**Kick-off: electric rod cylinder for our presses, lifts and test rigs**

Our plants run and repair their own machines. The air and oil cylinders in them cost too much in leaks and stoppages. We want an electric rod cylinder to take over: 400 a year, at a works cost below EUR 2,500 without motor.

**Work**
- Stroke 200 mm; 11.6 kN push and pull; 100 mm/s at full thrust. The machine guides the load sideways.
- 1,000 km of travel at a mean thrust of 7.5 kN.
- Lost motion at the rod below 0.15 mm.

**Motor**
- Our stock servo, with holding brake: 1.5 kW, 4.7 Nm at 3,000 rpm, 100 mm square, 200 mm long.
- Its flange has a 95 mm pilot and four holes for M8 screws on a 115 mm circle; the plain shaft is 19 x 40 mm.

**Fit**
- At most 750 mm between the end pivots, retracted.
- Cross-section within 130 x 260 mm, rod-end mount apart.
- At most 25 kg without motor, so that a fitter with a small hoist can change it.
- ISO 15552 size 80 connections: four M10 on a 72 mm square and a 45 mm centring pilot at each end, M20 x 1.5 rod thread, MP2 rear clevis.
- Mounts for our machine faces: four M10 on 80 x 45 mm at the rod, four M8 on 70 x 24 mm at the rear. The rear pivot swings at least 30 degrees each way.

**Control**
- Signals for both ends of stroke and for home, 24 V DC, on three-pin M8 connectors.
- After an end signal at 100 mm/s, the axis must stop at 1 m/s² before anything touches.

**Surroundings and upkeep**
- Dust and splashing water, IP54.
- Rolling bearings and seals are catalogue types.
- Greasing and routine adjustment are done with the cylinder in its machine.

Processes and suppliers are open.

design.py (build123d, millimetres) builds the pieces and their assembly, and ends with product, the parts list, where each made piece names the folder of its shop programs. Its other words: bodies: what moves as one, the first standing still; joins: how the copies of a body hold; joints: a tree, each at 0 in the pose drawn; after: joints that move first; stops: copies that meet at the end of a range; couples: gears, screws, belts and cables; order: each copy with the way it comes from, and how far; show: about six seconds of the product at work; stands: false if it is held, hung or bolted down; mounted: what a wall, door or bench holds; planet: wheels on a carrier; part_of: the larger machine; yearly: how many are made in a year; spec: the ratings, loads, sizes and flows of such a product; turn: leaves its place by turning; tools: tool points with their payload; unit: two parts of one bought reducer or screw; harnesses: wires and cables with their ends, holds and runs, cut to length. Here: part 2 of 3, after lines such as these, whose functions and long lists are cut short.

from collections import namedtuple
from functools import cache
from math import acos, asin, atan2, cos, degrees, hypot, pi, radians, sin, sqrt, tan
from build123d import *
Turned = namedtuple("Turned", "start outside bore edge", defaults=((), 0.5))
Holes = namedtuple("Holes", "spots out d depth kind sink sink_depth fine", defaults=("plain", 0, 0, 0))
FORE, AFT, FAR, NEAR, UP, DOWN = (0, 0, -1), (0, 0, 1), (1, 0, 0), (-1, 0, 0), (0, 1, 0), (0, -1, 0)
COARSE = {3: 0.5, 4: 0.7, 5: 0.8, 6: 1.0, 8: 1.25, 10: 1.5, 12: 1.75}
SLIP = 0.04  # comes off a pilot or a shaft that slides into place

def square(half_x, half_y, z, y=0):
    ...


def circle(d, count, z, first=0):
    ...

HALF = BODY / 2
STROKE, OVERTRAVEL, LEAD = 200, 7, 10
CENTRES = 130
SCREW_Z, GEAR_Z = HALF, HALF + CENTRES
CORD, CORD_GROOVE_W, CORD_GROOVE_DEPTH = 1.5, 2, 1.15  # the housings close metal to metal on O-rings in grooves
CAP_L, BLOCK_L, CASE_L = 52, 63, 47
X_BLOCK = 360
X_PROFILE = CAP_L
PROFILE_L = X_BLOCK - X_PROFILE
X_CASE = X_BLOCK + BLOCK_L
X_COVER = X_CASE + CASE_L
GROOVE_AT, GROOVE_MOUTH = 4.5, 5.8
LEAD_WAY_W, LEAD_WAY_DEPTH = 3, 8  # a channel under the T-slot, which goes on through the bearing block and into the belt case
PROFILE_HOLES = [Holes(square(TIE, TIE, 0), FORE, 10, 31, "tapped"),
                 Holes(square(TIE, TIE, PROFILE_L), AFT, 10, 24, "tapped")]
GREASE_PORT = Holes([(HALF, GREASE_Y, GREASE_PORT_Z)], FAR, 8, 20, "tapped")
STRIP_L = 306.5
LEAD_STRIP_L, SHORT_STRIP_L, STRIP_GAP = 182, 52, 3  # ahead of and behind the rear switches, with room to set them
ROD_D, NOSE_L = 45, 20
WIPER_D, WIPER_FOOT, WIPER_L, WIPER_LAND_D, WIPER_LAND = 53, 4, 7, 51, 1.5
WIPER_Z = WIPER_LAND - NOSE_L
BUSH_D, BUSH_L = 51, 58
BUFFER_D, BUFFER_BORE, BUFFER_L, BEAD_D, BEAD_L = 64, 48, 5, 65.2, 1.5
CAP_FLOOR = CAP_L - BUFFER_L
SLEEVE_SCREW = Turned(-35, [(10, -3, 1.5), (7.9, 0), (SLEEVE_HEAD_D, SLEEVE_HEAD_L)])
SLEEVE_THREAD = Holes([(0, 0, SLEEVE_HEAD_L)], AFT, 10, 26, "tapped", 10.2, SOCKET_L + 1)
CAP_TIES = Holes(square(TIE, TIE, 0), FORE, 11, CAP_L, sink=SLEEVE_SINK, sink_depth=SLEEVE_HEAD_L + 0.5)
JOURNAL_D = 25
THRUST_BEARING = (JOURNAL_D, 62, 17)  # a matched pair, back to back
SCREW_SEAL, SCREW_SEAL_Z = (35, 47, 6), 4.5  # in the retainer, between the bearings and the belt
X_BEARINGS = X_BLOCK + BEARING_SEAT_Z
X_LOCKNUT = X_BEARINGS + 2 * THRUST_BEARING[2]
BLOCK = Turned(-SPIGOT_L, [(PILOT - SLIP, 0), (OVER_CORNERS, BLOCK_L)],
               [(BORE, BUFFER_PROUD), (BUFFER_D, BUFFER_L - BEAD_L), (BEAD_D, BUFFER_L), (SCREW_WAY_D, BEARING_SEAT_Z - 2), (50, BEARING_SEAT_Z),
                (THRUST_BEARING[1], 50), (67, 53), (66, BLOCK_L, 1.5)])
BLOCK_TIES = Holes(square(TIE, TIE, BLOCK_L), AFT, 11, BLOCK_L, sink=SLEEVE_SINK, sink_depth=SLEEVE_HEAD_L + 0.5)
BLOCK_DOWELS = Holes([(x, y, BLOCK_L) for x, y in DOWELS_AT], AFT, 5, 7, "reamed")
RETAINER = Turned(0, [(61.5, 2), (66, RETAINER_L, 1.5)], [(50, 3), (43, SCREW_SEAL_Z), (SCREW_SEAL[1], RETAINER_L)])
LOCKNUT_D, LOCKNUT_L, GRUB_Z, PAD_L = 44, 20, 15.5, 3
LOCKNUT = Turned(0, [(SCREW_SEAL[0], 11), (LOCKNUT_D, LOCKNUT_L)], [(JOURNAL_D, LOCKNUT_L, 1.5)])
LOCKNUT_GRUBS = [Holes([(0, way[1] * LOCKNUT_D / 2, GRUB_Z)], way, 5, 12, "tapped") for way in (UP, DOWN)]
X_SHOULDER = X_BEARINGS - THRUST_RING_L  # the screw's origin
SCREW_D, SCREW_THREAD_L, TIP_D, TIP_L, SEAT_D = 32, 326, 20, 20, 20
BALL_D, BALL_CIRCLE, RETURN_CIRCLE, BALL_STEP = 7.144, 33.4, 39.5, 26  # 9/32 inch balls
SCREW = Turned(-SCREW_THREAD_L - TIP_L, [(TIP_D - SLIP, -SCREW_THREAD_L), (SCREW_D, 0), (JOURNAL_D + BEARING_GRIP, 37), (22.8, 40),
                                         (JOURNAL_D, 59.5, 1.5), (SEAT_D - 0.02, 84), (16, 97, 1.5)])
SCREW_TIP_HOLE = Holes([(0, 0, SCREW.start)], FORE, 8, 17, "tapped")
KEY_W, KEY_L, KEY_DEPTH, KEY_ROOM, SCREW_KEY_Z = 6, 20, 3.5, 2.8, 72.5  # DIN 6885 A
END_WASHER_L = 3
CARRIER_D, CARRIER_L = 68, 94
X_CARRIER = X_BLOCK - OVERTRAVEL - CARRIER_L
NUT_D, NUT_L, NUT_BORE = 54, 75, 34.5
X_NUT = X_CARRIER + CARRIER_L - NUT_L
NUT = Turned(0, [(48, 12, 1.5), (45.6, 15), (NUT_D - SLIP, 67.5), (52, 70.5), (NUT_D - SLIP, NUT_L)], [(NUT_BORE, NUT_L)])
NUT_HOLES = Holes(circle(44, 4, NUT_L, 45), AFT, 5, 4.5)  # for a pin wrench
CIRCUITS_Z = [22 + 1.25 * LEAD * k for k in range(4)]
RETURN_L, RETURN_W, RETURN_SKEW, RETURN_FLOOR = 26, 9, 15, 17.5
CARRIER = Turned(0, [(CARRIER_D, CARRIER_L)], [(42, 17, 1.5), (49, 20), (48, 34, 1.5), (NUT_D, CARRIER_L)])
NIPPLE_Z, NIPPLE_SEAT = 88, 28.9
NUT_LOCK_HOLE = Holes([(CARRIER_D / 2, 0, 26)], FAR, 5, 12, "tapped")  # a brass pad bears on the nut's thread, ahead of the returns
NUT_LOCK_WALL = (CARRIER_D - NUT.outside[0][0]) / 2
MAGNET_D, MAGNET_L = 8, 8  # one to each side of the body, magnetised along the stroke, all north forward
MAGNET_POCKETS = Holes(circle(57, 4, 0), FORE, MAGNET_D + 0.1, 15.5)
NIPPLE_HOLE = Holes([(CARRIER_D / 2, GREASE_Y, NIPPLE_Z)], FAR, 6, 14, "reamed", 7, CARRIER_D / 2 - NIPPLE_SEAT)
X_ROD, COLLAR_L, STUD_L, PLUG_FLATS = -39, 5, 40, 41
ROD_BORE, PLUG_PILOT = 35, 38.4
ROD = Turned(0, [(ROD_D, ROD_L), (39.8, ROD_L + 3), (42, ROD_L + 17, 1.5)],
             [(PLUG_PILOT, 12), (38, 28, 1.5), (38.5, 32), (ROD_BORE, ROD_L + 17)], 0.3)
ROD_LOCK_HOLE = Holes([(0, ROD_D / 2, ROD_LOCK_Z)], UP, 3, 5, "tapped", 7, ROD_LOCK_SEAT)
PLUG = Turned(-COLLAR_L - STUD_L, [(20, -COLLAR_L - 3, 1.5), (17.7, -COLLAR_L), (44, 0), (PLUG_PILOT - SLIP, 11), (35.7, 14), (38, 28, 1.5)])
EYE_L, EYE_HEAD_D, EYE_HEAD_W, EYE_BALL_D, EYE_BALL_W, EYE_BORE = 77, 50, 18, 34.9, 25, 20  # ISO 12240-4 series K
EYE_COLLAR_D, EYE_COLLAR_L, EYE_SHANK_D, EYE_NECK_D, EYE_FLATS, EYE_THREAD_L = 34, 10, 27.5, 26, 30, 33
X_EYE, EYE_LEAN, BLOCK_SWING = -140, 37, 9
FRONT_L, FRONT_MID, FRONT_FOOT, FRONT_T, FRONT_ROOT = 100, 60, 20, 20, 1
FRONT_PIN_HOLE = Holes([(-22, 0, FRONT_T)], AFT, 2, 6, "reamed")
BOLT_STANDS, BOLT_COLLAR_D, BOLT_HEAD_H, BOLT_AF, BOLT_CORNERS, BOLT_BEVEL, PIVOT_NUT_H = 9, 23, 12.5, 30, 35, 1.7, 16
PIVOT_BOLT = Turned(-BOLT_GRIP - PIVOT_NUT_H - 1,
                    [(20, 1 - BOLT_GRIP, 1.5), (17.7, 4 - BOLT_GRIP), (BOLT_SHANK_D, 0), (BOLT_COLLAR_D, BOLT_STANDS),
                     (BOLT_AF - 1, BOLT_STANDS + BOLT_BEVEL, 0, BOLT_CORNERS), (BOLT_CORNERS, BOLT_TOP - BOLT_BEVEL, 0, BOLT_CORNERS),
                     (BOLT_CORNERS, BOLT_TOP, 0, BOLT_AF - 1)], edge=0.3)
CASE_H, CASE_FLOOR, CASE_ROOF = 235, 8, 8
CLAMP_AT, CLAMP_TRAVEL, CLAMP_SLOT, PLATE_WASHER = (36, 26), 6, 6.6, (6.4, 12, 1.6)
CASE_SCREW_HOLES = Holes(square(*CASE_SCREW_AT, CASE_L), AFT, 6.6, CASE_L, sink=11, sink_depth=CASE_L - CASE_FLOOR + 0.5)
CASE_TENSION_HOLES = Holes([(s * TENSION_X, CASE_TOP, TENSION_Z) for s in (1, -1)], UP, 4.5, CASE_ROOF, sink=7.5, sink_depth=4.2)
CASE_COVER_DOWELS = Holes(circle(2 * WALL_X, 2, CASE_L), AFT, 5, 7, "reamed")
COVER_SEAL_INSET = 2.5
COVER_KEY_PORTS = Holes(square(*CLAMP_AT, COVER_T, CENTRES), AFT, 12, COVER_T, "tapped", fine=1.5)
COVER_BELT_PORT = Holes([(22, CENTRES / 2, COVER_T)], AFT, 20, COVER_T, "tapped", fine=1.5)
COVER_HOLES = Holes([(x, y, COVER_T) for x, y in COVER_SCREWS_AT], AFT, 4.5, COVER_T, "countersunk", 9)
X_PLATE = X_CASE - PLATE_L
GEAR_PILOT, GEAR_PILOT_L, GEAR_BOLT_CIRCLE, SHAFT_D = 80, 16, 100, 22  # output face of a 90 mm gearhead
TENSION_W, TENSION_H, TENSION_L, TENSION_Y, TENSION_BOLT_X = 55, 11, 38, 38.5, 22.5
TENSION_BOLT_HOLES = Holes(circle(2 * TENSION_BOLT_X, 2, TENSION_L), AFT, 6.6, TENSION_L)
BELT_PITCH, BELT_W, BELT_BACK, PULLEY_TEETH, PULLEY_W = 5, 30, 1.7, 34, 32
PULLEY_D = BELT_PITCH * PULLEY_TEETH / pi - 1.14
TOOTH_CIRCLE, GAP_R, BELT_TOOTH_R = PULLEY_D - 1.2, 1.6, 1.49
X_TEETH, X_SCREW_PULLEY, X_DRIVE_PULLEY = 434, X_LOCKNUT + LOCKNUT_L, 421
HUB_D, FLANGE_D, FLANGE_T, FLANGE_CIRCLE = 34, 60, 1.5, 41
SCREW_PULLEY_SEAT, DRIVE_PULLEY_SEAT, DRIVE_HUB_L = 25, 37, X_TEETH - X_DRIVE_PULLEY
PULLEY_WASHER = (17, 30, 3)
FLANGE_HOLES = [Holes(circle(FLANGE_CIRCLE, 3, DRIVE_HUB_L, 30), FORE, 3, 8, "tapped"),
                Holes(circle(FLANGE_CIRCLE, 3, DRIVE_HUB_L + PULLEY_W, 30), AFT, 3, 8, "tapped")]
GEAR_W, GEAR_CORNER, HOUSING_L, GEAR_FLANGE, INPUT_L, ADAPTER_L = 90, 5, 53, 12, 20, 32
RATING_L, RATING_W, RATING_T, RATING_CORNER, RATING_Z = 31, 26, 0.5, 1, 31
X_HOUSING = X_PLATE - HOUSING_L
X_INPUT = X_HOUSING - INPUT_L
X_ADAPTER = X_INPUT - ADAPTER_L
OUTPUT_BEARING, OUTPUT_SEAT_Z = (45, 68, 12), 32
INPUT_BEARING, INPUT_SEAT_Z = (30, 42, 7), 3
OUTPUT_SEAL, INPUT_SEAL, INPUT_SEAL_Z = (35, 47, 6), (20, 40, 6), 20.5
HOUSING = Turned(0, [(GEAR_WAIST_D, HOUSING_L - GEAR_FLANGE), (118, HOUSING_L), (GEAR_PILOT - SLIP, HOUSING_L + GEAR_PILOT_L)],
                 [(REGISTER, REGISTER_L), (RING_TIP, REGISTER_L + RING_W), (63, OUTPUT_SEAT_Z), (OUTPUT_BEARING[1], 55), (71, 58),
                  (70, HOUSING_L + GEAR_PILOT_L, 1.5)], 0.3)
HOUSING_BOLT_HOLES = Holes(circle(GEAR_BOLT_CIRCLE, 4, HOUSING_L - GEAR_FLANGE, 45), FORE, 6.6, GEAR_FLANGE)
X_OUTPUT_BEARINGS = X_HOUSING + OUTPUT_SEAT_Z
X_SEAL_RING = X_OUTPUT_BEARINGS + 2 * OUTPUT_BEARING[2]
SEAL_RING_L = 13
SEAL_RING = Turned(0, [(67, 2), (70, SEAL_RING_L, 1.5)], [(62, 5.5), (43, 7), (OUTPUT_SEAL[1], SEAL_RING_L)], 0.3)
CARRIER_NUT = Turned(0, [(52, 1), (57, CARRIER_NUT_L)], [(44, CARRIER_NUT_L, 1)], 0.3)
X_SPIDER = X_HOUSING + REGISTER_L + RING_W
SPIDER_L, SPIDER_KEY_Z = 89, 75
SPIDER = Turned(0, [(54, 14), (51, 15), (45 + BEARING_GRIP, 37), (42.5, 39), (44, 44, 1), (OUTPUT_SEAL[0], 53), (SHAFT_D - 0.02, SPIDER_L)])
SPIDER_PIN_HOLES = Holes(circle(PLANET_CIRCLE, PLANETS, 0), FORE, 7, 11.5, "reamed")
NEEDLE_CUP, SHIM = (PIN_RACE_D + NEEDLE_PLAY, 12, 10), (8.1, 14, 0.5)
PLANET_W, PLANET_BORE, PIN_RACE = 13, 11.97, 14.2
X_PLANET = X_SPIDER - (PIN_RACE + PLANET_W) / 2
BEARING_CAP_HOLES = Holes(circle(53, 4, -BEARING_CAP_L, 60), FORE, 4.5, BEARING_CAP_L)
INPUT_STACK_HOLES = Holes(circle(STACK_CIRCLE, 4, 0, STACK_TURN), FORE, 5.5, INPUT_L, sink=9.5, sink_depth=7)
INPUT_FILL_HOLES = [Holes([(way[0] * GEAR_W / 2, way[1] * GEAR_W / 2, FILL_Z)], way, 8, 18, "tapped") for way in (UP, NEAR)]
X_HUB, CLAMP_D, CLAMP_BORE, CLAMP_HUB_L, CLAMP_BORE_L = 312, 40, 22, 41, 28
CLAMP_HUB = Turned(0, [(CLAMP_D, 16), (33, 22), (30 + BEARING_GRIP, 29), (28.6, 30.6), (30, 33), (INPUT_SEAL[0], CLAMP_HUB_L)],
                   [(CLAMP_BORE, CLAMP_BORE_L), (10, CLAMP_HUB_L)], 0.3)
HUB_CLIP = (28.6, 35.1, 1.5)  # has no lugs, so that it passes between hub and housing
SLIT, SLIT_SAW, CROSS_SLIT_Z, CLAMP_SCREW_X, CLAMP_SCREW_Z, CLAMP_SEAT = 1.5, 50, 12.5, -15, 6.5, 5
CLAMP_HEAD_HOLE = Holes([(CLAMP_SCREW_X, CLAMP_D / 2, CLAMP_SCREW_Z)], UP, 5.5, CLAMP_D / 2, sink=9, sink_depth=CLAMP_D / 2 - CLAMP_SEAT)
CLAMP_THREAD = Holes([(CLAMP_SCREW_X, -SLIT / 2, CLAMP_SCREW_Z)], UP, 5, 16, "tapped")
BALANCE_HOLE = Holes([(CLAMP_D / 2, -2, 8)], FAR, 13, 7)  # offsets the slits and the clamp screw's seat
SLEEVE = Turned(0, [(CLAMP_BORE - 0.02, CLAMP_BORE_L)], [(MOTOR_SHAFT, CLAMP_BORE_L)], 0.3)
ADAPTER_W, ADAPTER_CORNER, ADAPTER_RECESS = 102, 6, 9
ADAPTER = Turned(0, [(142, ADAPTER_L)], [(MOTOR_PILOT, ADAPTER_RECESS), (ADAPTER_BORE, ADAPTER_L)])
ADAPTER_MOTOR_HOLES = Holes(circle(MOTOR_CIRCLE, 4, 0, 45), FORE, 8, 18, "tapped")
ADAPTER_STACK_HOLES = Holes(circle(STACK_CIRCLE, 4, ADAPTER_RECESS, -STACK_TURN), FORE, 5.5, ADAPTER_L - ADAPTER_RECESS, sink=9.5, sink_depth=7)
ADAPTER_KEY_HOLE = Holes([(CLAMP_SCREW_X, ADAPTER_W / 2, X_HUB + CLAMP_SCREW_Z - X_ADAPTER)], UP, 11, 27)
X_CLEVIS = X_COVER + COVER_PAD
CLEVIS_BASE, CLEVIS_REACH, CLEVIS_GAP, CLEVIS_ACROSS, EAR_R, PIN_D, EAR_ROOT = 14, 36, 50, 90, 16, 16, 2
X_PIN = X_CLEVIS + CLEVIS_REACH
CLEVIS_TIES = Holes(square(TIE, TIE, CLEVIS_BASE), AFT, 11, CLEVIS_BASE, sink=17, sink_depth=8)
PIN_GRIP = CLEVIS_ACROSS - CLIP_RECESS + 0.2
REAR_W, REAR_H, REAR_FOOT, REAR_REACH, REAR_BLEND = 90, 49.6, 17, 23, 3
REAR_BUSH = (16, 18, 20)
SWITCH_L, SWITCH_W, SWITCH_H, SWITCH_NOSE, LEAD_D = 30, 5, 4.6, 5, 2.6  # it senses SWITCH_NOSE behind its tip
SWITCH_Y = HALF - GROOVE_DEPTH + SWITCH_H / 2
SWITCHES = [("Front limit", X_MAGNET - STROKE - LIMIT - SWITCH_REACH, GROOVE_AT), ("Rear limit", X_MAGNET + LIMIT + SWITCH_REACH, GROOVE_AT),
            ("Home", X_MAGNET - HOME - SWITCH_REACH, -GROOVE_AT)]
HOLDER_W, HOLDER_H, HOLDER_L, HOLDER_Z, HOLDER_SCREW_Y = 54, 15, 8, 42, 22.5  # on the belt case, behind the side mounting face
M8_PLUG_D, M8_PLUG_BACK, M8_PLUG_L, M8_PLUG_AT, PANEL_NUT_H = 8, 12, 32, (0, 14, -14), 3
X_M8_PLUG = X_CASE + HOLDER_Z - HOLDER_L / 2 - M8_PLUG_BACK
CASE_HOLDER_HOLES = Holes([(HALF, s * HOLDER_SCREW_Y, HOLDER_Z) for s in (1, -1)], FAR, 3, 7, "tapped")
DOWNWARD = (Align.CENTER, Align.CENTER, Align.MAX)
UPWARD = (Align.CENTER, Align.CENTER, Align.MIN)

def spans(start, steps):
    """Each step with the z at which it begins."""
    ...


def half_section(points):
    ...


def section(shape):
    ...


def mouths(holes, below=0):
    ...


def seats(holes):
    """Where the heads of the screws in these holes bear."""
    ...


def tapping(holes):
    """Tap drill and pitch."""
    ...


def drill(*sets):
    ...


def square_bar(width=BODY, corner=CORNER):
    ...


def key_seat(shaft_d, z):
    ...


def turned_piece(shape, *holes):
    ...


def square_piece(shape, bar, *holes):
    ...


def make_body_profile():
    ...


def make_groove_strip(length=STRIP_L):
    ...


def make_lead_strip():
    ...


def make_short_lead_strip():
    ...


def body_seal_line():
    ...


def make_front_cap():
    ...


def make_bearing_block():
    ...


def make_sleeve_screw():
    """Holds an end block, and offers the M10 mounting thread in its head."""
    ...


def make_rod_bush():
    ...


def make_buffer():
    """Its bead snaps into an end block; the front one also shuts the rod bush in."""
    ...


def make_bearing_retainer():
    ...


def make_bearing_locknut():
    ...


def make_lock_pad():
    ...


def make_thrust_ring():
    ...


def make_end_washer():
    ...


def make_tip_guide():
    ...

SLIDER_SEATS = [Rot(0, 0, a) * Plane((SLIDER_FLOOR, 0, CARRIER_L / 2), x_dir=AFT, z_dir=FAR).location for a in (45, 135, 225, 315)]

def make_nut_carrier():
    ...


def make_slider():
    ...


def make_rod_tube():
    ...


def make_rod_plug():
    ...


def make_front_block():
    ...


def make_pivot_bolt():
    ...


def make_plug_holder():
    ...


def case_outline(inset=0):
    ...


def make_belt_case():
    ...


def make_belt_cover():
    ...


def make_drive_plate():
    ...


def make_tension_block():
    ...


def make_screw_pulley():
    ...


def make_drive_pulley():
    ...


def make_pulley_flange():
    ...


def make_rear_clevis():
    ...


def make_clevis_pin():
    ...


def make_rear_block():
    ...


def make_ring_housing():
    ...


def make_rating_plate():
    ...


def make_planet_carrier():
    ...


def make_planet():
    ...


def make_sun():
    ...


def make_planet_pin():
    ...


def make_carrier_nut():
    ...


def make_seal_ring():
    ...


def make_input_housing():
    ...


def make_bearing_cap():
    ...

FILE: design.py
def make_motor_adapter():
    return square_piece(ADAPTER, square_bar(ADAPTER_W, ADAPTER_CORNER), ADAPTER_MOTOR_HOLES, ADAPTER_STACK_HOLES, ADAPTER_KEY_HOLE)


SLIT_END = (CLAMP_SCREW_X, CROSS_SLIT_Z + 1 - SLIT_SAW / 2)  # centre of the lengthwise slit's round end


def make_clamp_hub():
    with BuildPart() as piece:
        revolve(section(CLAMP_HUB), Axis.Z)
        with Locations((0, 0, CROSS_SLIT_Z)):
            Box(CLAMP_D, 2 * CLAMP_D, SLIT, align=(Align.MAX, Align.CENTER, Align.MIN), mode=Mode.SUBTRACT)
        with BuildSketch(Plane.XZ):
            with Locations(SLIT_END):
                Circle(SLIT_SAW / 2)
        extrude(amount=SLIT / 2, both=True, mode=Mode.SUBTRACT)
        drill(CLAMP_HEAD_HOLE, CLAMP_THREAD, BALANCE_HOLE)
    return piece.part


def make_shaft_sleeve():
    with BuildPart() as piece:
        revolve(section(SLEEVE), Axis.Z)
        Box(CLAMP_D, SLIT, CLAMP_BORE_L, align=(Align.MAX, Align.CENTER, Align.MIN), mode=Mode.SUBTRACT)
    return piece.part


# ================================================================ bought parts
def ball_track(turns):
    """The groove of the ball screw and its nut, from +x at z = 0."""
    with BuildPart() as track:
        with BuildLine() as path:
            Helix(LEAD, turns * LEAD, BALL_CIRCLE / 2)
        with BuildSketch(Plane.XZ):
            with Locations((BALL_CIRCLE / 2, 0)):
                Circle(BALL_D / 2 + 0.04)
        sweep(path=path.line, is_frenet=True)
    return track.part


def make_ball_screw():
    with BuildPart() as piece:
        revolve(section(SCREW), Axis.Z)
        extrude(key_seat(SEAT_D, SCREW_KEY_Z), amount=KEY_W, mode=Mode.SUBTRACT)
        drill(SCREW_TIP_HOLE)
        with Locations(*[Pos(0, 0, LEAD / 4 - z) * Rot(0, 0, 90) for z in range(2 * LEAD, SCREW_THREAD_L + 2 * LEAD, LEAD)]):
            add(ball_track(1), clean=False, mode=Mode.SUBTRACT)
    return piece.part


CIRCUITS = [Pos(0, 0, z) * Rot(0, 0, 360 * (X_NUT + z - X_SHOULDER) / LEAD - 180) for z in CIRCUITS_Z]  # each with its return on +x
LOADED_BALLS = [Rot(0, 0, 180 + a) * Pos(BALL_CIRCLE / 2, 0, LEAD * a / 360) for a in [(k + 0.5) * BALL_STEP for k in range(-6, 6)]]
RETURNING_BALLS = [Rot(0, 0, 12 * k) * Pos(RETURN_CIRCLE / 2, 0, -1.2 * k) for k in (-1, 1)]
BALLS = len(CIRCUITS) * len(LOADED_BALLS + RETURNING_BALLS)


def return_pocket(floor):
    with BuildSketch(Plane.YZ.offset(floor)) as sketch:
        SlotOverall(RETURN_L, RETURN_W, rotation=-RETURN_SKEW)
    return sketch.sketch


def make_ball_nut():
    with BuildPart() as piece:
        revolve(section(NUT), Axis.Z)
        for circuit in CIRCUITS:
            extrude(circuit * return_pocket(0), amount=NUT_D, mode=Mode.SUBTRACT)
            add(circuit * Pos(0, 0, -0.42 * LEAD) * Rot(0, 0, 0.08 * 360) * ball_track(0.84), mode=Mode.SUBTRACT)
        drill(Holes([(0, NUT_D / 2, NIPPLE_Z + NUT_L - CARRIER_L)], UP, 2.5, 12), NUT_HOLES)
    return piece.part


def make_ball_return():
    with BuildPart() as piece:
        extrude(return_pocket(RETURN_FLOOR), amount=RETURN_W)
        Cylinder(NUT_D / 2 - 0.1, NUT_L, mode=Mode.INTERSECT)
        with BuildLine() as way:
            Spline(*[place.position for place in (LOADED_BALLS[-1], *RETURNING_BALLS, LOADED_BALLS[0])])
        with BuildSketch(way.line ^ 0):
            Circle(BALL_D / 2 + 0.04)
        sweep(path=way.line, mode=Mode.SUBTRACT)
    return piece.part


def make_ball():
    with BuildPart() as piece:
        Sphere(BALL_D / 2)
    return piece.part


def ring(bore, outside, width, edge=0.0):
    return turned_piece(Turned(0, [(outside, width)], [(bore, width)], edge))


def inner_ring(bore, outside, width):
    depth = (outside - bore) / 2
    with BuildPart() as piece:
        add(ring(bore, bore + 0.66 * depth, width, 0.4))
        with Locations((0, 0, width / 2)):
            Torus((bore + outside) / 4, 0.26 * depth + 0.02, mode=Mode.SUBTRACT)
    return piece.part


def outer_ring(bore, outside, width):
    """With its balls, and a shield at each face."""
    depth = (outside - bore) / 2
    with BuildPart() as piece:
        land, lip = outside - 0.66 * depth, bore + 0.66 * depth + 0.06
        revolve(section(Turned(0, [(outside, width)], [(land, 0.5), (lip, 1.2), (land, width - 1.2), (lip, width - 0.5), (land, width)], 0)), Axis.Z)
        chamfer(piece.edges().filter_by(GeomType.CIRCLE).sort_by(SortBy.RADIUS)[-2:], 0.4)
        with Locations((0, 0, width / 2)):
            with PolarLocations((bore + outside) / 4, int(2.2 * (bore + outside) / depth), 7):
                Sphere(0.26 * depth)
    return piece.part


def shaft_seal(bore, outside, width):
    r, rim = bore / 2, outside / 2 + 0.05
    with BuildPart() as piece:
        revolve(half_section([(rim, 0), (rim, width), (r + 1, width), (r - 0.1, width / 3), (r + 0.6, 0.5), (r + 2.2, 0.5),
                              (r + 2.2, width - 1.5), (rim - 1.5, width - 1.5), (rim - 1.5, 0)]), Axis.Z)
    return piece.part


def make_wiper():
    r, rim, tip = ROD_D / 2, WIPER_D / 2 + 0.45, WIPER_FOOT - WIPER_L
    with BuildPart() as piece:
        revolve(half_section([(rim, 0), (rim, WIPER_FOOT), (r + 2, WIPER_FOOT), (r + 1.6, 2), (r + 0.6, 3.5), (r - 0.3, 3.5), (r + 0.5, 0.5),
                              (r - 0.3, tip), (r + 0.5, tip), (r + 2.4, 0)]), Axis.Z)
    return piece.part


def o_ring(line):
    """As it lies in its groove, whose floor is z = 0."""
    path = Pos(0, 0, CORD / 2) * line.wire()
    with BuildPart() as piece:
        with BuildSketch(path ^ 0):
            Circle(CORD / 2)
        sweep(path=path)
    return piece.part


def blanking_plug(port):
    """EN 60423 thread; the rim of its head seals."""
    head_d, head_h = port.d + 4, 2.5
    with BuildPart() as piece:
        revolve(section(Turned(-port.depth, [(port.d, 0), (head_d, head_h)])), Axis.Z)
        extrude(hex_socket(6, head_h), amount=-4, mode=Mode.SUBTRACT)
    return piece.part


def push_in_plug(hole):
    """Its shank grips the hole, and its head lies on the face."""
    return turned_piece(Turned(-8, [(hole.d + 0.1, 0), (hole.d + 3, 1.5)], edge=0.3))


def circlip(bore, outside, thickness):
    with BuildPart() as piece:
        add(ring(bore, outside, thickness))
        Box(outside, bore / 8, thickness, align=(Align.MIN, Align.CENTER, Align.MIN), mode=Mode.SUBTRACT)
    return piece.part


def make_belt():
    with BuildPart() as piece:
        with BuildSketch():
            with Locations((0, CENTRES / 2)):
                SlotCenterToCenter(CENTRES, PULLEY_D + 2 * BELT_BACK, rotation=90)
                SlotCenterToCenter(CENTRES, PULLEY_D, rotation=90, mode=Mode.SUBTRACT)
                with GridLocations(TOOTH_CIRCLE, BELT_PITCH, 2, CENTRES // BELT_PITCH - 1):
                    Circle(BELT_TOOTH_R)
            for y, first in ((CENTRES, 0), (0, 180)):
                with Locations((0, y)):
                    with PolarLocations(TOOTH_CIRCLE / 2, PULLEY_TEETH // 2 + 1, first, 180, endpoint=True):
                        Circle(BELT_TOOTH_R)
        extrude(amount=BELT_W)
    return piece.part


def make_key():
    with BuildPart() as piece:
        extrude(key_seat(2 * KEY_DEPTH, 0), amount=KEY_W)
    return piece.part


def make_rod_eye():
    """The bolt's axis is z; the shank points to +x."""
    collar = EYE_L - EYE_COLLAR_L
    with BuildPart() as piece:
        Sphere(EYE_HEAD_D / 2)
        Box(EYE_L, EYE_L, EYE_HEAD_W, mode=Mode.INTERSECT)
        with BuildSketch():
            with BuildLine():
                shank = Polyline((18, 8), (18, 0), (EYE_L, 0), (EYE_L, EYE_COLLAR_D / 2 - 1), (EYE_L - 1, EYE_COLLAR_D / 2),
                                 (collar + 1, EYE_COLLAR_D / 2), (collar - 2, EYE_SHANK_D / 2), (44, EYE_NECK_D / 2))
                TangentArc(shank @ 1, shank @ 0, tangent=shank % 1)
            make_face()
        revolve(axis=Axis.X)
        Box(3 * EYE_L, EYE_L, EYE_FLATS, mode=Mode.INTERSECT)
        Sphere(EYE_BALL_D / 2 + 0.03, mode=Mode.SUBTRACT)
        drill(Holes([(EYE_L, 0, 0)], FAR, 20, EYE_THREAD_L))
    return piece.part


def make_eye_ball():
    with BuildPart() as piece:
        Sphere(EYE_BALL_D / 2)
        Box(EYE_L, EYE_L, EYE_BALL_W, mode=Mode.INTERSECT)
        Cylinder(EYE_BORE / 2 + 0.02, EYE_BALL_D, mode=Mode.SUBTRACT)
    return piece.part


def hex_socket(across, z):
    with BuildSketch(Plane.XY.offset(z)) as sketch:
        RegularPolygon(across / 2, 6, major_radius=False)
    return sketch.sketch


def cap_screw(d, length):
    head, key = {3: (5.5, 2.5), 4: (7, 3), 5: (8.5, 4), 6: (10, 5), 8: (13, 6), 10: (16, 8)}[d]
    with BuildPart() as piece:
        Cylinder(d / 2, length, align=DOWNWARD)
        Cylinder(head / 2, d, align=UPWARD)
        rims = piece.edges().filter_by(GeomType.CIRCLE).sort_by(Axis.Z)
        chamfer([rims[0], rims[-1]], d / 10)
        extrude(hex_socket(key, d), amount=-0.55 * d, mode=Mode.SUBTRACT)
    return piece.part


def sunk_screw(d, length):
    with BuildPart() as piece:
        revolve(half_section([(0, -length), (0.4 * d, -length), (d / 2, 0.1 * d - length), (d / 2, -0.62 * d), (1.12 * d, 0), (0, 0)]), Axis.Z)
        extrude(hex_socket(0.625 * d, 0), amount=-0.44 * d, mode=Mode.SUBTRACT)
    return piece.part


def button_screw(d, length, head=5.7, key=2):
    with BuildPart() as piece:
        Cylinder(d / 2, length, align=DOWNWARD)
        Cylinder(head / 2, 0.55 * d, align=UPWARD)
        fillet(piece.edges().sort_by(Axis.Z)[-1], 0.48 * d)
        extrude(hex_socket(key, 0.55 * d), amount=-0.4 * d, mode=Mode.SUBTRACT)
    return piece.part


def set_screw(d, length):
    with BuildPart() as piece:
        revolve(section(Turned(-length, [(d, 0)], edge=0.4)), Axis.Z)
        extrude(hex_socket(d / 2, 0), amount=-0.4 * min(length, 1.5 * d), mode=Mode.SUBTRACT)
    return piece.part


def hexagon(across, height, bore):
    """A nut."""
    corner = across / sqrt(3)
    with BuildPart() as piece:
        extrude(hex_socket(across, 0), amount=height)
        drop = 0.6 * (corner - 0.48 * across)
        revolve(half_section([(bore / 2, 0), (0.48 * across, 0), (corner + 0.1, drop), (corner + 0.1, height - drop),
                              (0.48 * across, height), (bore / 2, height)]), Axis.Z, mode=Mode.INTERSECT)
    return piece.part


def pin(d, length):
    return turned_piece(Turned(0, [(d, length)], edge=0.2))


def make_grease_nipple():
    with BuildPart() as piece:
        revolve(half_section([(0.8, -4), (2.7, -4), (3.02, -3.5), (3.02, 0), (3.3, 0), (3.3, 1), (2.5, 1), (0.8, 0)]), Axis.Z)
    return piece.part


def make_switch():
    """It senses at z = 0. A quarter turn of the screw in its back wedges a cam under the groove's lips."""
    with BuildPart() as piece:
        with BuildSketch(Plane.XY.offset(-SWITCH_NOSE)):
            RectangleRounded(SWITCH_H, SWITCH_W, 0.3)
        extrude(amount=SWITCH_L)
        extrude(Plane((SWITCH_H / 2, 0, SWITCH_L / 2), z_dir=FAR) * hex_socket(1.5, 0), amount=-1.5, mode=Mode.SUBTRACT)
    return piece.part


def make_m8_plug():
    """IEC 61076-2-104, three pins; the lead enters at z = 0."""
    floor = M8_PLUG_L - 7
    with BuildPart() as piece:
        revolve(section(Turned(0, [(5, 8, 0, 8), (11, M8_PLUG_BACK), (M8_PLUG_D, M8_PLUG_L)], [(0, floor), (6, M8_PLUG_L)], 0.3)), Axis.Z)
        with Locations(*circle(3.4, 4, floor)[:3]):
            Cylinder(0.5, 6, align=UPWARD)
    return piece.part


# ================================================================ assembly
def on_axis(x, z=SCREW_Z):
    return Plane((x, 0, z), x_dir=(0, 1, 0), z_dir=(1, 0, 0)).location


def on_gear(x):
    return on_axis(x, GEAR_Z)


FLIP = Rot(180, 0, 0)
AT_CAP, AT_PROFILE, AT_BLOCK, AT_CASE, AT_COVER, AT_CLEVIS = map(on_axis, (0, X_PROFILE, X_BLOCK, X_CASE, X_COVER, X_CLEVIS))
AT_SCREW, AT_CARRIER, AT_NUT, AT_LOCKNUT = map(on_axis, (X_SHOULDER, X_CARRIER, X_NUT, X_LOCKNUT))
AT_PLATE, AT_HOUSING, AT_INPUT, AT_ADAPTER, AT_HUB, AT_PULLEY = map(on_gear, (X_PLATE, X_HOUSING, X_INPUT, X_ADAPTER, X_HUB, X_DRIVE_PULLEY))
AT_ROD = on_axis(X_ROD) * Rot(0, 0, -EYE_LEAN)
AT_EYE = Pos(X_EYE, 0, SCREW_Z) * Rot(-EYE_LEAN, 0, 0)
AT_BOLT = AT_EYE * Rot(0, 0, BLOCK_SWING)
AT_PIN = Pos(X_PIN, 0, SCREW_Z)
AT_TENSION = on_gear(X_CASE) * Pos(0, TENSION_Y, 0)
AT_PLANETS = [on_gear(X_PLANET) * Pos(*spot) for spot in SPIDER_PIN_HOLES.spots]
BLOCK_FACE = EYE_BALL_W / 2 + FRONT_T


def grooves(*angles):
    return [AT_PROFILE * Rot(0, 0, a) * Pos(HALF, s * GROOVE_AT, (PROFILE_L - STRIP_L) / 2) for a in angles for s in (1, -1)]


if __name__ == "__main__":
    strip, lead_strip, short_strip = make_groove_strip(), make_lead_strip(), make_short_lead_strip()
    body_seal, buffer, sleeve_screw = o_ring(body_seal_line()), make_buffer(), make_sleeve_screw()
    slider, pad, end_washer, key = make_slider(), make_lock_pad(), make_end_washer(), make_key()
    ball, ball_return, front_block, flange = make_ball(), make_ball_return(), make_front_block(), make_pulley_flange()
    planet, planet_pin, switch, m8_plug = make_planet(), make_planet_pin(), make_switch(), make_m8_plug()
    thrust_inner, thrust_outer = inner_ring(*THRUST_BEARING), outer_ring(*THRUST_BEARING)
    output_inner, output_outer = inner_ring(*OUTPUT_BEARING), outer_ring(*OUTPUT_BEARING)
    assembly = Compound(children=[
        AT_BLOCK * make_bearing_block(),  # Bearing block-1
        AT_PROFILE * make_body_profile(),  # Body profile-1
        AT_CAP * make_front_cap(),  # Front cap-1
        on_axis(CAP_L - CORD_GROOVE_DEPTH) * body_seal,  # Body O-ring-1
        on_axis(X_BLOCK + CORD_GROOVE_DEPTH) * FLIP * body_seal,  # Body O-ring-2
        *[place * strip for place in grooves(180)],  # Groove strip
        *[place * strip for place in grooves(90, 270)],  # Dark groove strip
        *[on_axis(x - SWITCH_NOSE - STRIP_GAP - LEAD_STRIP_L) * Pos(HALF, y, 0) * lead_strip for _, x, y in SWITCHES[1:]],  # Lead strip
        *[place * Pos(0, 0, STRIP_L - SHORT_STRIP_L) * short_strip for place in grooves(0)],  # Short lead strip
        *[AT_CAP * seat * sleeve_screw for seat in seats(CAP_TIES)],  # Sleeve screw
        *[AT_BLOCK * seat * sleeve_screw for seat in seats(BLOCK_TIES)],  # Sleeve screw
        AT_PROFILE * seats(GREASE_PORT)[0] * set_screw(8, 8),  # Breather plug-1
        on_axis(CAP_FLOOR - BUSH_L) * make_rod_bush(),  # Rod bush-1
        on_axis(WIPER_Z) * make_wiper(),  # Wiper seal-1
        on_axis(CAP_FLOOR) * buffer,  # Buffer-1
        on_axis(X_BLOCK + BUFFER_L) * FLIP * buffer,  # Buffer-2
        *[on_axis(X_BEARINGS + k * THRUST_BEARING[2]) * thrust_outer for k in range(2)],  # Thrust bearing outer
        *[on_axis(X_BEARINGS + k * THRUST_BEARING[2]) * thrust_inner for k in range(2)],  # Thrust bearing inner
        AT_LOCKNUT * make_bearing_retainer(),  # Bearing retainer-1
        on_axis(X_LOCKNUT + SCREW_SEAL_Z) * shaft_seal(*SCREW_SEAL),  # Screw seal-1
        AT_LOCKNUT * make_bearing_locknut(),  # Bearing locknut-1
        *[AT_LOCKNUT * mouths(h, (LOCKNUT_D - JOURNAL_D) / 2)[0] * pad for h in LOCKNUT_GRUBS],  # Lock pad
        *[AT_LOCKNUT * mouths(h, 0.5)[0] * set_screw(5, 6) for h in LOCKNUT_GRUBS],  # Grub screw
        AT_SCREW * make_thrust_ring(),  # Thrust ring-1
        AT_SCREW * make_ball_screw(),  # Ball screw-1
        AT_SCREW * Pos(0, 0, SCREW.start) * make_tip_guide(),  # Tip guide-1
        AT_SCREW * Pos(0, 0, SCREW.start) * FLIP * end_washer,  # End washer-1
        AT_SCREW * Pos(0, 0, SCREW.start - END_WASHER_L) * FLIP * cap_screw(8, 16),  # End screw-1
        AT_NUT * make_ball_nut(),  # Ball nut-1
        *[AT_NUT * circuit * ball_return for circuit in CIRCUITS],  # Ball return
        *[AT_NUT * circuit * place * ball for circuit in CIRCUITS for place in LOADED_BALLS + RETURNING_BALLS],  # Ball
        AT_CARRIER * make_nut_carrier(),  # Nut carrier-1
        *[AT_CARRIER * seat * slider for seat in SLIDER_SEATS],  # Slider
        *[AT_CARRIER * place * pin(MAGNET_D, MAGNET_L) for place in mouths(MAGNET_POCKETS, MAGNET_POCKETS.depth)],  # Magnet
        AT_CARRIER * seats(NIPPLE_HOLE)[0] * make_grease_nipple(),  # Grease nipple-1
        AT_CARRIER * mouths(NUT_LOCK_HOLE, NUT_LOCK_WALL)[0] * pad,  # Lock pad-3
        AT_CARRIER * mouths(NUT_LOCK_HOLE, NUT_LOCK_WALL - PAD_L - 6)[0] * set_screw(5, 6),  # Nut lock screw-1
        AT_ROD * make_rod_tube(),  # Rod tube-1
        AT_ROD * make_rod_plug(),  # Rod plug-1
        AT_ROD * mouths(ROD_LOCK_HOLE, (ROD_D - PLUG_PILOT + SLIP) / 2 - 10)[0] * set_screw(3, 10),  # Plug lock screw-1
        AT_ROD * seats(ROD_LOCK_HOLE)[0] * hexagon(5.5, 2.4, 3),  # Plug lock nut-1
        AT_EYE * Pos(EYE_L, 0, 0) * Rot(0, 90, 30) * hexagon(30, 10, 20),  # Jam nut-1
        AT_EYE * make_rod_eye(),  # Rod eye-1
        AT_BOLT * make_eye_ball(),  # Eye ball-1
        *[AT_BOLT * Pos(0, 0, z) * front_block for z in (EYE_BALL_W / 2, -BLOCK_FACE)],  # Front block

        AT_BOLT * Pos(0, 0, EYE_BALL_W / 2) * mouths(FRONT_PIN_HOLE, FRONT_PIN_HOLE.depth)[0] * pin(2, 10),  # Block pin-1
        AT_BOLT * Pos(0, 0, BLOCK_FACE) * make_pivot_bolt(),  # Pivot bolt-1
        AT_BOLT * Pos(0, 0, -BLOCK_FACE) * Rot(180, 0, -8) * hexagon(BOLT_AF, PIVOT_NUT_H, 20),  # Pivot nut-1
        AT_CASE * make_belt_case(),  # Belt case-1
        *[AT_CASE * seat * cap_screw(6, 20) for seat in seats(CASE_SCREW_HOLES)],  # Case screw
        *[AT_BLOCK * place * pin(5, 12) for place in mouths(BLOCK_DOWELS, BLOCK_DOWELS.depth)],  # Case dowel
        *[AT_CASE * place * pin(5, 12) for place in mouths(CASE_COVER_DOWELS, CASE_COVER_DOWELS.depth)],  # Case dowel
        on_axis(X_COVER - CORD_GROOVE_DEPTH) * o_ring(case_outline(COVER_SEAL_INSET)),  # Cover O-ring-1
        AT_COVER * make_belt_cover(),  # Belt cover-1
        *[AT_COVER * seat * sunk_screw(4, 16) for seat in seats(COVER_HOLES)],  # Cover screw
        *[AT_COVER * seat * blanking_plug(COVER_KEY_PORTS) for seat in seats(COVER_KEY_PORTS)],  # Key port plug
        AT_COVER * seats(COVER_BELT_PORT)[0] * blanking_plug(COVER_BELT_PORT),  # Belt port plug-1
        AT_PLATE * make_drive_plate(),  # Drive plate-1
        *[AT_CASE * Pos(*spot) * ring(*PLATE_WASHER) for spot in square(*CLAMP_AT, CASE_FLOOR, CENTRES)],  # Plate washer
        *[AT_CASE * Pos(*spot) * cap_screw(6, 20) for spot in square(*CLAMP_AT, CASE_FLOOR + PLATE_WASHER[2], CENTRES)],  # Plate screw
        AT_TENSION * make_tension_block(),  # Tension block-1
        *[AT_TENSION * seat * cap_screw(6, 50) for seat in seats(TENSION_BOLT_HOLES)],  # Tension block screw
        *[AT_CASE * seat * cap_screw(4, 16) for seat in seats(CASE_TENSION_HOLES)],  # Tension screw
        on_axis(X_SCREW_PULLEY) * make_screw_pulley(),  # Screw pulley-1
        AT_SCREW * Pos(0, SEAT_D / 2 - KEY_DEPTH, SCREW_KEY_Z) * key,  # Key-1
        on_axis(X_SCREW_PULLEY + SCREW_PULLEY_SEAT) * ring(*PULLEY_WASHER),  # Pulley washer-1
        on_axis(X_SCREW_PULLEY + SCREW_PULLEY_SEAT + PULLEY_WASHER[2]) * hexagon(24, 8, 16),  # Pulley nut-1
        AT_PULLEY * make_drive_pulley(),  # Drive pulley-1
        on_gear(X_SPIDER) * Pos(0, SHAFT_D / 2 - KEY_DEPTH, SPIDER_KEY_Z) * key,  # Key-2
        AT_PULLEY * Pos(0, 0, DRIVE_PULLEY_SEAT) * end_washer,  # End washer-2
        AT_PULLEY * Pos(0, 0, DRIVE_PULLEY_SEAT + END_WASHER_L) * cap_screw(8, 16),  # End screw-2
        *[on_gear(x) * flange for x in (X_TEETH - FLANGE_T, X_TEETH + PULLEY_W)],  # Pulley flange
        *[AT_PULLEY * seat * button_screw(3, 8) for h in FLANGE_HOLES for seat in mouths(h, -FLANGE_T)],  # Flange screw
        on_axis(X_TEETH + (PULLEY_W - BELT_W) / 2) * make_belt(),  # Toothed belt-1
        AT_HOUSING * make_ring_housing(),  # Ring housing-1
        Pos(X_HOUSING + RATING_Z, 0, GEAR_Z + GEAR_W / 2) * make_rating_plate(),  # Rating plate-1
        *[AT_HOUSING * seat * cap_screw(6, 25) for seat in seats(HOUSING_BOLT_HOLES)],  # Gearhead screw
        on_gear(X_SPIDER) * make_planet_carrier(),  # Planet carrier-1
        *[on_gear(X_OUTPUT_BEARINGS + k * OUTPUT_BEARING[2]) * output_outer for k in range(2)],  # Output bearing outer
        *[on_gear(X_OUTPUT_BEARINGS + k * OUTPUT_BEARING[2]) * output_inner for k in range(2)],  # Output bearing inner
        on_gear(X_SEAL_RING) * make_carrier_nut(),  # Carrier nut-1
        on_gear(X_SEAL_RING) * make_seal_ring(),  # Seal ring-1
        on_gear(X_SEAL_RING + SEAL_RING_L - OUTPUT_SEAL[2]) * shaft_seal(*OUTPUT_SEAL),  # Output seal-1
        *[place * planet for place in AT_PLANETS],  # Planet
        *[place * Pos(0, 0, (PLANET_W - NEEDLE_CUP[2]) / 2) * ring(*NEEDLE_CUP, 0.3) for place in AT_PLANETS],  # Needle bearing
        *[on_gear(X_SPIDER - z) * Pos(*spot) * ring(*SHIM) for z in (SHIM[2], PIN_RACE) for spot in SPIDER_PIN_HOLES.spots],  # Planet washer
        *[on_gear(X_SPIDER) * Pos(*spot) * planet_pin for spot in SPIDER_PIN_HOLES.spots],  # Planet pin
        on_gear(X_HUB + CLAMP_HUB_L) * make_sun(),  # Sun-1
        AT_HUB * make_clamp_hub(),  # Clamp hub-1
        AT_HUB * make_shaft_sleeve(),  # Shaft sleeve-1
        AT_HUB * seats(CLAMP_HEAD_HOLE)[0] * cap_screw(5, 12),  # Clamp screw-1
        AT_INPUT * make_input_housing(),  # Input housing-1
        on_gear(X_INPUT + INPUT_SEAT_Z) * outer_ring(*INPUT_BEARING),  # Input bearing outer-1
        on_gear(X_INPUT + INPUT_SEAT_Z) * inner_ring(*INPUT_BEARING),  # Input bearing inner-1
        AT_INPUT * make_bearing_cap(),  # Bearing cap-1
        *[AT_INPUT * seat * cap_screw(4, 16) for seat in seats(BEARING_CAP_HOLES)],  # Bearing cap screw
        on_gear(X_INPUT + INPUT_SEAT_Z + INPUT_BEARING[2]) * circlip(*HUB_CLIP),  # Hub circlip-1
        on_gear(X_INPUT + INPUT_SEAL_Z) * FLIP * shaft_seal(*INPUT_SEAL),  # Input seal-1
        *[AT_INPUT * seats(h)[0] * set_screw(8, 8) for h in INPUT_FILL_HOLES],  # Grease plug
        *[AT_INPUT * seat * cap_screw(5, 20) for seat in seats(INPUT_STACK_HOLES)],  # Input housing screw
        AT_ADAPTER * make_motor_adapter(),  # Motor adapter-1
        AT_ADAPTER * seats(ADAPTER_KEY_HOLE)[0] * push_in_plug(ADAPTER_KEY_HOLE),  # Clamp hole plug-1
        *[AT_ADAPTER * seat * cap_screw(5, 25) for seat in seats(ADAPTER_STACK_HOLES)],  # Adapter screw
        AT_CLEVIS * make_rear_clevis(),  # Rear clevis-1
        *[AT_CLEVIS * seat * cap_screw(10, 90) for seat in seats(CLEVIS_TIES)],  # Clevis screw
        AT_PIN * Pos(0, 0, CLEVIS_ACROSS / 2) * make_clevis_pin(),  # Clevis pin-1
        AT_PIN * Pos(0, 0, CLEVIS_ACROSS / 2 - PIN_GRIP) * FLIP * circlip(15.2, 20, 1),  # Pin circlip-1
        AT_PIN * make_rear_block(),  # Rear block-1
        *[AT_PIN * Pos(0, 0, z) * ring(*REAR_BUSH) for z in (REAR_H / 2 - REAR_BUSH[2], -REAR_H / 2)],  # Pivot bush
        *[on_axis(x) * Pos(SWITCH_Y, y, 0) * switch for _, x, y in SWITCHES],  # Magnetic switch
        on_axis(X_CASE + HOLDER_Z) * Pos(HALF, 0, 0) * make_plug_holder(),  # Plug holder-1
        *[AT_CASE * seat * cap_screw(3, 20) for seat in mouths(CASE_HOLDER_HOLES, -HOLDER_H)],  # Holder screw
        *[on_axis(X_M8_PLUG) * Pos(HALF + HOLDER_H / 2, y, 0) * m8_plug for y in M8_PLUG_AT],  # Switch plug
        *[on_axis(X_M8_PLUG) * Pos(HALF + HOLDER_H / 2, y, M8_PLUG_BACK + HOLDER_L) * hexagon(10, PANEL_NUT_H, M8_PLUG_D) for y in M8_PLUG_AT],  # Panel nut
    ])


# ================================================================ product
def copies(name, *numbers):
    """copies("Pin", 3) is Pin-1 to Pin-3; copies("Pin", 5, 8) is Pin-5 to Pin-8."""
    first, last = numbers if len(numbers) == 2 else (1, *numbers)
    return [f"{name}-{k}" for k in range(first, last + 1)]


def thread(male, d, pitch, start, end):
    return {"male": male, "d": d, "pitch": pitch, "from": list(start), "to": list(end)}


def threads(*features):
    found = []
    for f in features:
        if isinstance(f, Holes):
            found += [thread(False, f.d, tapping(f)[1], spot, Vector(spot) - Vector(f.out) * f.depth) for spot in f.spots]
        else:
            found += [thread(male, s.d, s.pitch, (0, 0, z), (0, 0, s.to))
                      for male, steps in ((True, f.outside), (False, f.bore)) for z, s in spans(f.start, steps) if s.pitch]
    return found


def made(folder, material, finish, *threaded):
    return {"folder": folder, "material": material, "finish": finish, **({"threads": threads(*threaded)} if threaded else {})}


def unit(name, material, finish, grams, **more):
    return {"bought": name, "material": material, "finish": finish, "grams": grams, **more}


def port_plug(port, grams):
    return unit(f"blanking plug M{port.d}x{port.fine}, IP54", "PA6", "black plastic", grams,
                threads=[thread(True, port.d, port.fine, (0, 0, 0), (0, 0, -port.depth))])


def put(names, way=None, travel=60):
    names = [names] if isinstance(names, str) else names
    return {"put": names, "from": list(way), "travel": travel} if way else {"put": names}


def group(name, way, travel, *steps):
    return [{"group": name, "steps": list(steps)}, put("@" + name, way, travel)]


def rings(name, k):
    return [f"{name} bearing outer-{k}", f"{name} bearing inner-{k}"]


def spin(name, on, at):
    return {"name": name, "type": "hinge", "on": on, "moves": name, "at": list(at.position), "axis": REAR}


def switch_lead(k):
    """From a switch along its groove and the lead way, and up to its plug. The front limit's lead passes under the rear limit switch."""
    name, x, groove = SWITCHES[k]
    tail, z, plug_y, plug_z = x - SWITCH_NOSE + SWITCH_L, SCREW_Z + groove, HALF + HOLDER_H / 2, SCREW_Z + M8_PLUG_AT[k]
    under = HALF - LEAD_WAY_DEPTH + LEAD_WAY_W / 2
    way = ([[tail + 25, under, z], [X_CASE, under, z], [X_CASE + 13, HALF + 2, z]] if k == 0 else
           [[X_CASE - 4, SWITCH_Y, z], [X_CASE + 8, HALF + 2, z]])
    return {"name": name, "after": f"Magnetic switch-{k + 1}",
            "ends": {"switch": {"on": f"Magnetic switch-{k + 1}", "by": "lead", "at": [tail, SWITCH_Y, z], "out": REAR},
                     "plug": {"on": f"Switch plug-{k + 1}", "by": "mould", "at": [X_M8_PLUG, plug_y, plug_z], "out": FRONT}},
            "runs": [{"via": ["switch", LEAD_LENGTHS[k], *way, "plug"], "dressed": True}],
            "cables": [{"kind": "3x0.14 PUR sensor cable", "d": LEAD_D, "from": "switch", "to": "plug",
                        "cores": [["+24V", "1", "1", "brown", 0.1], ["0V", "3", "3", "blue", 0.1], [name.upper().replace(" ", "_"), "4", "4", "black", 0.1]]}]}


LEAD_LENGTHS = (370, 151, 178)  # each with 2 to spare for setting its switch
FRONT, REAR, TOP, BELOW, BEHIND, BEFORE = [-1, 0, 0], [1, 0, 0], [0, 0, 1], [0, 0, -1], [0, 1, 0], [0, -1, 0]
BOLT_WAY, BLOCK_WAY = AT_BOLT.z_axis.direction, -AT_BOLT.z_axis.direction
ALU, EXTRUDED, C45, ALLOY, CASE_STEEL = "aluminium 6061-T6", "aluminium 6063-T6", "steel C45", "alloy steel 42CrMo4", "case-hardening steel 16MnCr5"
POM, NBR, RACE, SPRING = "acetal (POM)", "rubber NBR", "bearing steel 100Cr6", "spring steel"
BLACK, YELLOW, ZINC, BLACKENED = "#23272e anodised", "#f2a93b plastic", "zinc steel", "blackened steel"
BALL_SCREW = "ball screw 32x10 class 7, Ca 48 kN, axial play under 0.1, ends machined, with threaded single nut"
ROD_EYE = "spherical rod eye ISO 12240-4 K, M20x1.5 female, PTFE-lined, grease-free, rated 11.6 kN both ways"
# Both pairs are open bearings, packed with grease; they are drawn with shields
THRUST_NAME = "high-load angular contact ball bearing 25TAF06, 25x62x17, 50 degrees, Ca 56 kN, matched back to back"
OUTPUT_NAME = "angular contact ball bearing 71909 AC, 45x68x12, 25 degrees, matched back to back"
INPUT_NAME = "ball bearing 6806-2RS, 30x42x7"
LEAD_STRIPS = copies("Lead strip", 2) + copies("Short lead strip", 2)
LOCKED_THREADS = [("Rod plug-1", "Rod tube-1"), ("Rod tube-1", "Nut carrier-1"), ("Ball nut-1", "Nut carrier-1"), ("Nut lock screw-1", "Nut carrier-1"),
                  ("Bearing retainer-1", "Bearing block-1"), ("End screw-1", "Ball screw-1"), ("Pulley nut-1", "Ball screw-1"),
                  ("Carrier nut-1", "Planet carrier-1"), ("End screw-2", "Planet carrier-1"), ("Seal ring-1", "Ring housing-1"),
                  ("Breather plug-1", "Body profile-1"), *[(name, "Input housing-1") for name in copies("Grease plug", 2)],
                  *[(name, "Drive pulley-1") for name in copies("Flange screw", 6)], *[(name, "Body profile-1") for name in copies("Sleeve screw", 8)]]

product = {
    "name": "Electric rod cylinder with parallel belt drive and planetary gearhead",
    "yearly": 400,
    "pieces": {
        "Body profile": made("body_profile", EXTRUDED, "aluminium", *PROFILE_HOLES),
        "Front cap": made("front_cap", ALU, BLACK),
        "Bearing block": made("bearing_block", ALU, BLACK, BLOCK),
        "Groove strip": made("groove_strip", "TPE", YELLOW),
        "Dark groove strip": made("groove_strip", "TPE", "#6f7468 plastic"),
        "Lead strip": made("lead_strip", "TPE", YELLOW),
        "Short lead strip": made("short_lead_strip", "TPE", YELLOW),
        "Sleeve screw": made("sleeve_screw", ALLOY, BLACKENED, SLEEVE_SCREW, SLEEVE_THREAD),
        "Rod bush": made("rod_bush", POM, "#d9d2b0 plastic"),
        "Buffer": made("buffer", "TPU", "#c8742a plastic"),
        "Bearing retainer": made("bearing_retainer", ALLOY, BLACKENED, RETAINER),
        "Bearing locknut": made("bearing_locknut", C45, BLACKENED, LOCKNUT),
        "Lock pad": made("lock_pad", "brass C360", "brass"),
        "Thrust ring": made("thrust_ring", C45, BLACKENED),
        "Tip guide": made("tip_guide", POM, "white plastic"),
        "End washer": made("end_washer", C45, BLACKENED),
        "Nut carrier": made("nut_carrier", "aluminium 7075-T6", "aluminium", CARRIER),
        "Slider": made("slider", POM, "white plastic"),
        "Rod tube": made("rod_tube", "stainless steel 304", "polished stainless steel", ROD),
        "Rod plug": made("rod_plug", "stainless steel 303", "stainless steel", PLUG),
        "Front block": made("front_block", C45, ZINC),
        "Pivot bolt": made("pivot_bolt", ALLOY, ZINC, PIVOT_BOLT),
        "Plug holder": made("plug_holder", POM, "black plastic"),
        "Belt case": made("belt_case", ALU, BLACK),
        "Belt cover": made("belt_cover", ALU, BLACK),
        "Drive plate": made("drive_plate", ALU, "aluminium"),
        "Tension block": made("tension_block", C45, BLACKENED),
        "Screw pulley": made("screw_pulley", ALU, "aluminium"),
        "Drive pulley": made("drive_pulley", ALU, "aluminium"),
        "Pulley flange": made("pulley_flange", "steel DC01", ZINC),
        "Rear clevis": made("rear_clevis", ALU, BLACK),
        "Clevis pin": made("clevis_pin", ALLOY, "chrome"),
        "Rear block": made("rear_block", C45, ZINC),
        "Ring housing": made("ring_housing", ALLOY, "nickel", HOUSING),
        "Rating plate": made("rating_plate", "aluminium 5052-H32", "aluminium"),
        "Planet carrier": made("planet_carrier", ALLOY, "steel", SPIDER),
        "Planet": made("planet", CASE_STEEL, "steel"),
        "Planet pin": made("planet_pin", CASE_STEEL, "steel"),
        "Sun": made("sun", CASE_STEEL, "steel"),
        "Carrier nut": made("carrier_nut", C45, BLACKENED, CARRIER_NUT),
        "Seal ring": made("seal_ring", C45, BLACKENED, SEAL_RING),
        "Input housing": made("input_housing", ALU, "#b8862f anodised"),
        "Motor adapter": made("motor_adapter", ALU, BLACK),
        "Clamp hub": made("clamp_hub", ALLOY, "steel"),
        "Shaft sleeve": made("shaft_sleeve", C45, "steel"),
        "Bearing cap": made("bearing_cap", ALU, "aluminium"),
        "Ball screw": unit(BALL_SCREW, ALLOY, "steel", 2050, threads=threads(SCREW, SCREW_TIP_HOLE)),
        "Ball nut": unit(BALL_SCREW, RACE, "steel", 610, threads=threads(NUT)),
        "Ball return": unit(BALL_SCREW, "PA6", "#b5301f plastic", 1),
        "Ball": unit(BALL_SCREW, RACE, "chrome", 1.5),
        "Rod eye": unit(ROD_EYE, C45, ZINC, 310, threads=[thread(False, 20, 1.5, (EYE_L, 0, 0), (EYE_L - EYE_THREAD_L, 0, 0))]),
        "Eye ball": unit(ROD_EYE, RACE, "chrome", 90),
        "Thrust bearing outer": unit(THRUST_NAME, RACE, "steel", 180),
        "Thrust bearing inner": unit(THRUST_NAME, RACE, "steel", 65),
        "Output bearing outer": unit(OUTPUT_NAME, RACE, "steel", 85),
        "Output bearing inner": unit(OUTPUT_NAME, RACE, "steel", 45),
        "Input bearing outer": unit(INPUT_NAME, RACE, "steel", 17),
        "Input bearing inner": unit(INPUT_NAME, RACE, "steel", 9),
        "Needle bearing": unit("drawn cup needle bearing HK0810", RACE, "steel", 3),
        "Planet washer": unit("shim washer DIN 988 8x14x0.5", SPRING, "steel", 0.4),
        "Pivot bush": unit("PTFE-lined wrapped plain bush 16x18x20, bronze-backed, grease-free", "phosphor bronze", "bronze", 8),
        "Wiper seal": unit("double-lip snap-in rod wiper 45x53x7, groove 4 wide", "TPU", "black rubber", 5),
        "Screw seal": unit("rotary shaft seal 35x47x6", NBR, "black rubber", 8),
        "Output seal": unit("rotary shaft seal 35x47x6", NBR, "black rubber", 8),
        "Input seal": unit("rotary shaft seal 20x40x6", NBR, "black rubber", 9),
        "Body O-ring": unit("O-ring 81x1.5", NBR, "black rubber", 0.6),
        "Cover O-ring": unit("O-ring 198x1.5", NBR, "black rubber", 1.4),
        "Key port plug": port_plug(COVER_KEY_PORTS, 1),
        "Belt port plug": port_plug(COVER_BELT_PORT, 3),
        "Clamp hole plug": unit("push-in sealing plug for an 11 mm hole, IP54", NBR, "black rubber", 1),
        "Toothed belt": unit("high-power toothed belt HTD 430-5M-30", "rubber CR", "black rubber", 53),
        "Key": unit("parallel key DIN 6885 A 6x6x20", C45, "steel", 5),
        "Hub circlip": unit("lugless spiral retaining ring 30x1.5, radial wall 3.25, for a 28.6 groove", SPRING, BLACKENED, 3, flexible=True),
        "Pin circlip": unit("circlip DIN 471 16x1", SPRING, BLACKENED, 1, flexible=True),
        "Grease nipple": unit("drive-in funnel grease nipple DIN 3405, 6 mm", "brass C360", "brass", 1),
        # Closes the grease port and passes the 0.3 litres of air that a stroke displaces; its pores are drawn solid
        "Breather plug": unit("flush sintered bronze breather plug M8x8", "sintered bronze", "bronze", 2,
                              threads=[thread(True, 8, COARSE[8], (0, 0, 0), (0, 0, -8))]),
        "Magnetic switch": unit("drop-in magnetic T-slot cylinder switch, 2.8 mT, PNP normally closed 10-30 V 100 mA, short-circuit proof, "
                                "with groove clamp and lead", "PA6", "black plastic", 3),
        "Switch plug": unit("moulded M8 panel plug, 3 pins, 60 V 3 A", "brass C360", "nickel", 8,
                            threads=[thread(True, M8_PLUG_D, 1, (0, 0, M8_PLUG_BACK), (0, 0, M8_PLUG_L))]),
        "Panel nut": unit("connector panel nut M8x1, 10 across flats", "brass C360", "nickel", 1,
                          threads=[thread(False, M8_PLUG_D, 1, (0, 0, 0), (0, 0, PANEL_NUT_H))]),
        "Pivot nut": unit("hexagon nut DIN 934 M20x1.5", C45, ZINC, 60, threads=[thread(False, 20, 1.5, (0, 0, 0), (0, 0, PIVOT_NUT_H))]),
        "Magnet": {"bought": "MAGNET 8x8"},
        "Case dowel": {"bought": "ISO2338 5x12"},
        "Block pin": {"bought": "ISO2338 2x10", "finish": BLACKENED},
        "Jam nut": {"bought": "ISO4035 M20x1.5", "finish": ZINC},
        "Pulley nut": {"bought": "ISO4035 M16x1.5"},
        "Pulley washer": {"bought": "ISO7089 M16"},
        "Plug lock nut": {"bought": "ISO4032 M3", "finish": BLACKENED},
        "Plug lock screw": {"bought": "ISO4026 M3x10", "finish": BLACKENED},
        "Nut lock screw": {"bought": "ISO4026 M5x6"},
        "Grub screw": {"bought": "ISO4026 M5x6"},
        "Grease plug": {"bought": "ISO4026 M8x8", "finish": ZINC},
        "Cover screw": {"bought": "ISO10642 M4x16"},
        "Flange screw": {"bought": "ISO7380 M3x8"},
        "Holder screw": {"bought": "ISO4762 M3x20"},
        "Tension screw": {"bought": "ISO4762 M4x16", "finish": ZINC},
        "Bearing cap screw": {"bought": "ISO4762 M4x16", "finish": BLACKENED},
        "Tension block screw": {"bought": "ISO4762 M6x50"},
        "Clamp screw": {"bought": "ISO4762 M5x12", "finish": BLACKENED},
        "Input housing screw": {"bought": "ISO4762 M5x20", "finish": BLACKENED},
        "Adapter screw": {"bought": "ISO4762 M5x25", "finish": BLACKENED},
        "Plate washer": {"bought": "ISO7089 M6"},
        "Plate screw": {"bought": "ISO4762 M6x20"},
        "Gearhead screw": {"bought": "ISO4762 M6x25", "finish": ZINC},
        "End screw": {"bought": "ISO4762 M8x16"},
        "Clevis screw": {"bought": "ISO4762 M10x90", "finish": ZINC},
        "Case screw": {"bought": "ISO4762 M6x20"},
    },
    "bodies": {
        "frame": ["Bearing block-1"],
        "rod": ["Ball nut-1", *copies("Ball return", 4), *copies("Ball", BALLS), "Nut carrier-1", *copies("Slider", 4), *copies("Magnet", 4), "Lock pad-3",
                "Grease nipple-1", "Nut lock screw-1", "Rod tube-1", "Rod plug-1", "Plug lock screw-1", "Plug lock nut-1", "Jam nut-1", "Rod eye-1"],
        "screw": ["Ball screw-1", "Thrust ring-1", *copies("Thrust bearing inner", 2), "Bearing locknut-1", *copies("Lock pad", 2),
                  *copies("Grub screw", 2), "Tip guide-1", "End washer-1", "End screw-1", "Screw pulley-1", "Key-1", "Pulley washer-1", "Pulley nut-1"],
        "output": ["Planet carrier-1", *copies("Output bearing inner", 2), "Carrier nut-1", *copies("Planet pin", 3), *copies("Planet washer", 6),
                   "Drive pulley-1", "Key-2", "End washer-2", "End screw-2", *copies("Pulley flange", 2), *copies("Flange screw", 6)],
        **{f"planet {k}": [f"Planet-{k}", f"Needle bearing-{k}"] for k in (1, 2, 3)},
        "input": ["Clamp hub-1", "Sun-1", "Shaft sleeve-1", "Clamp screw-1", "Input bearing inner-1", "Hub circlip-1"],
        "front mount": ["Eye ball-1", *copies("Front block", 2), "Block pin-1", "Pivot bolt-1", "Pivot nut-1"],
        "rear mount": ["Rear block-1", *copies("Pivot bush", 2)],
    },
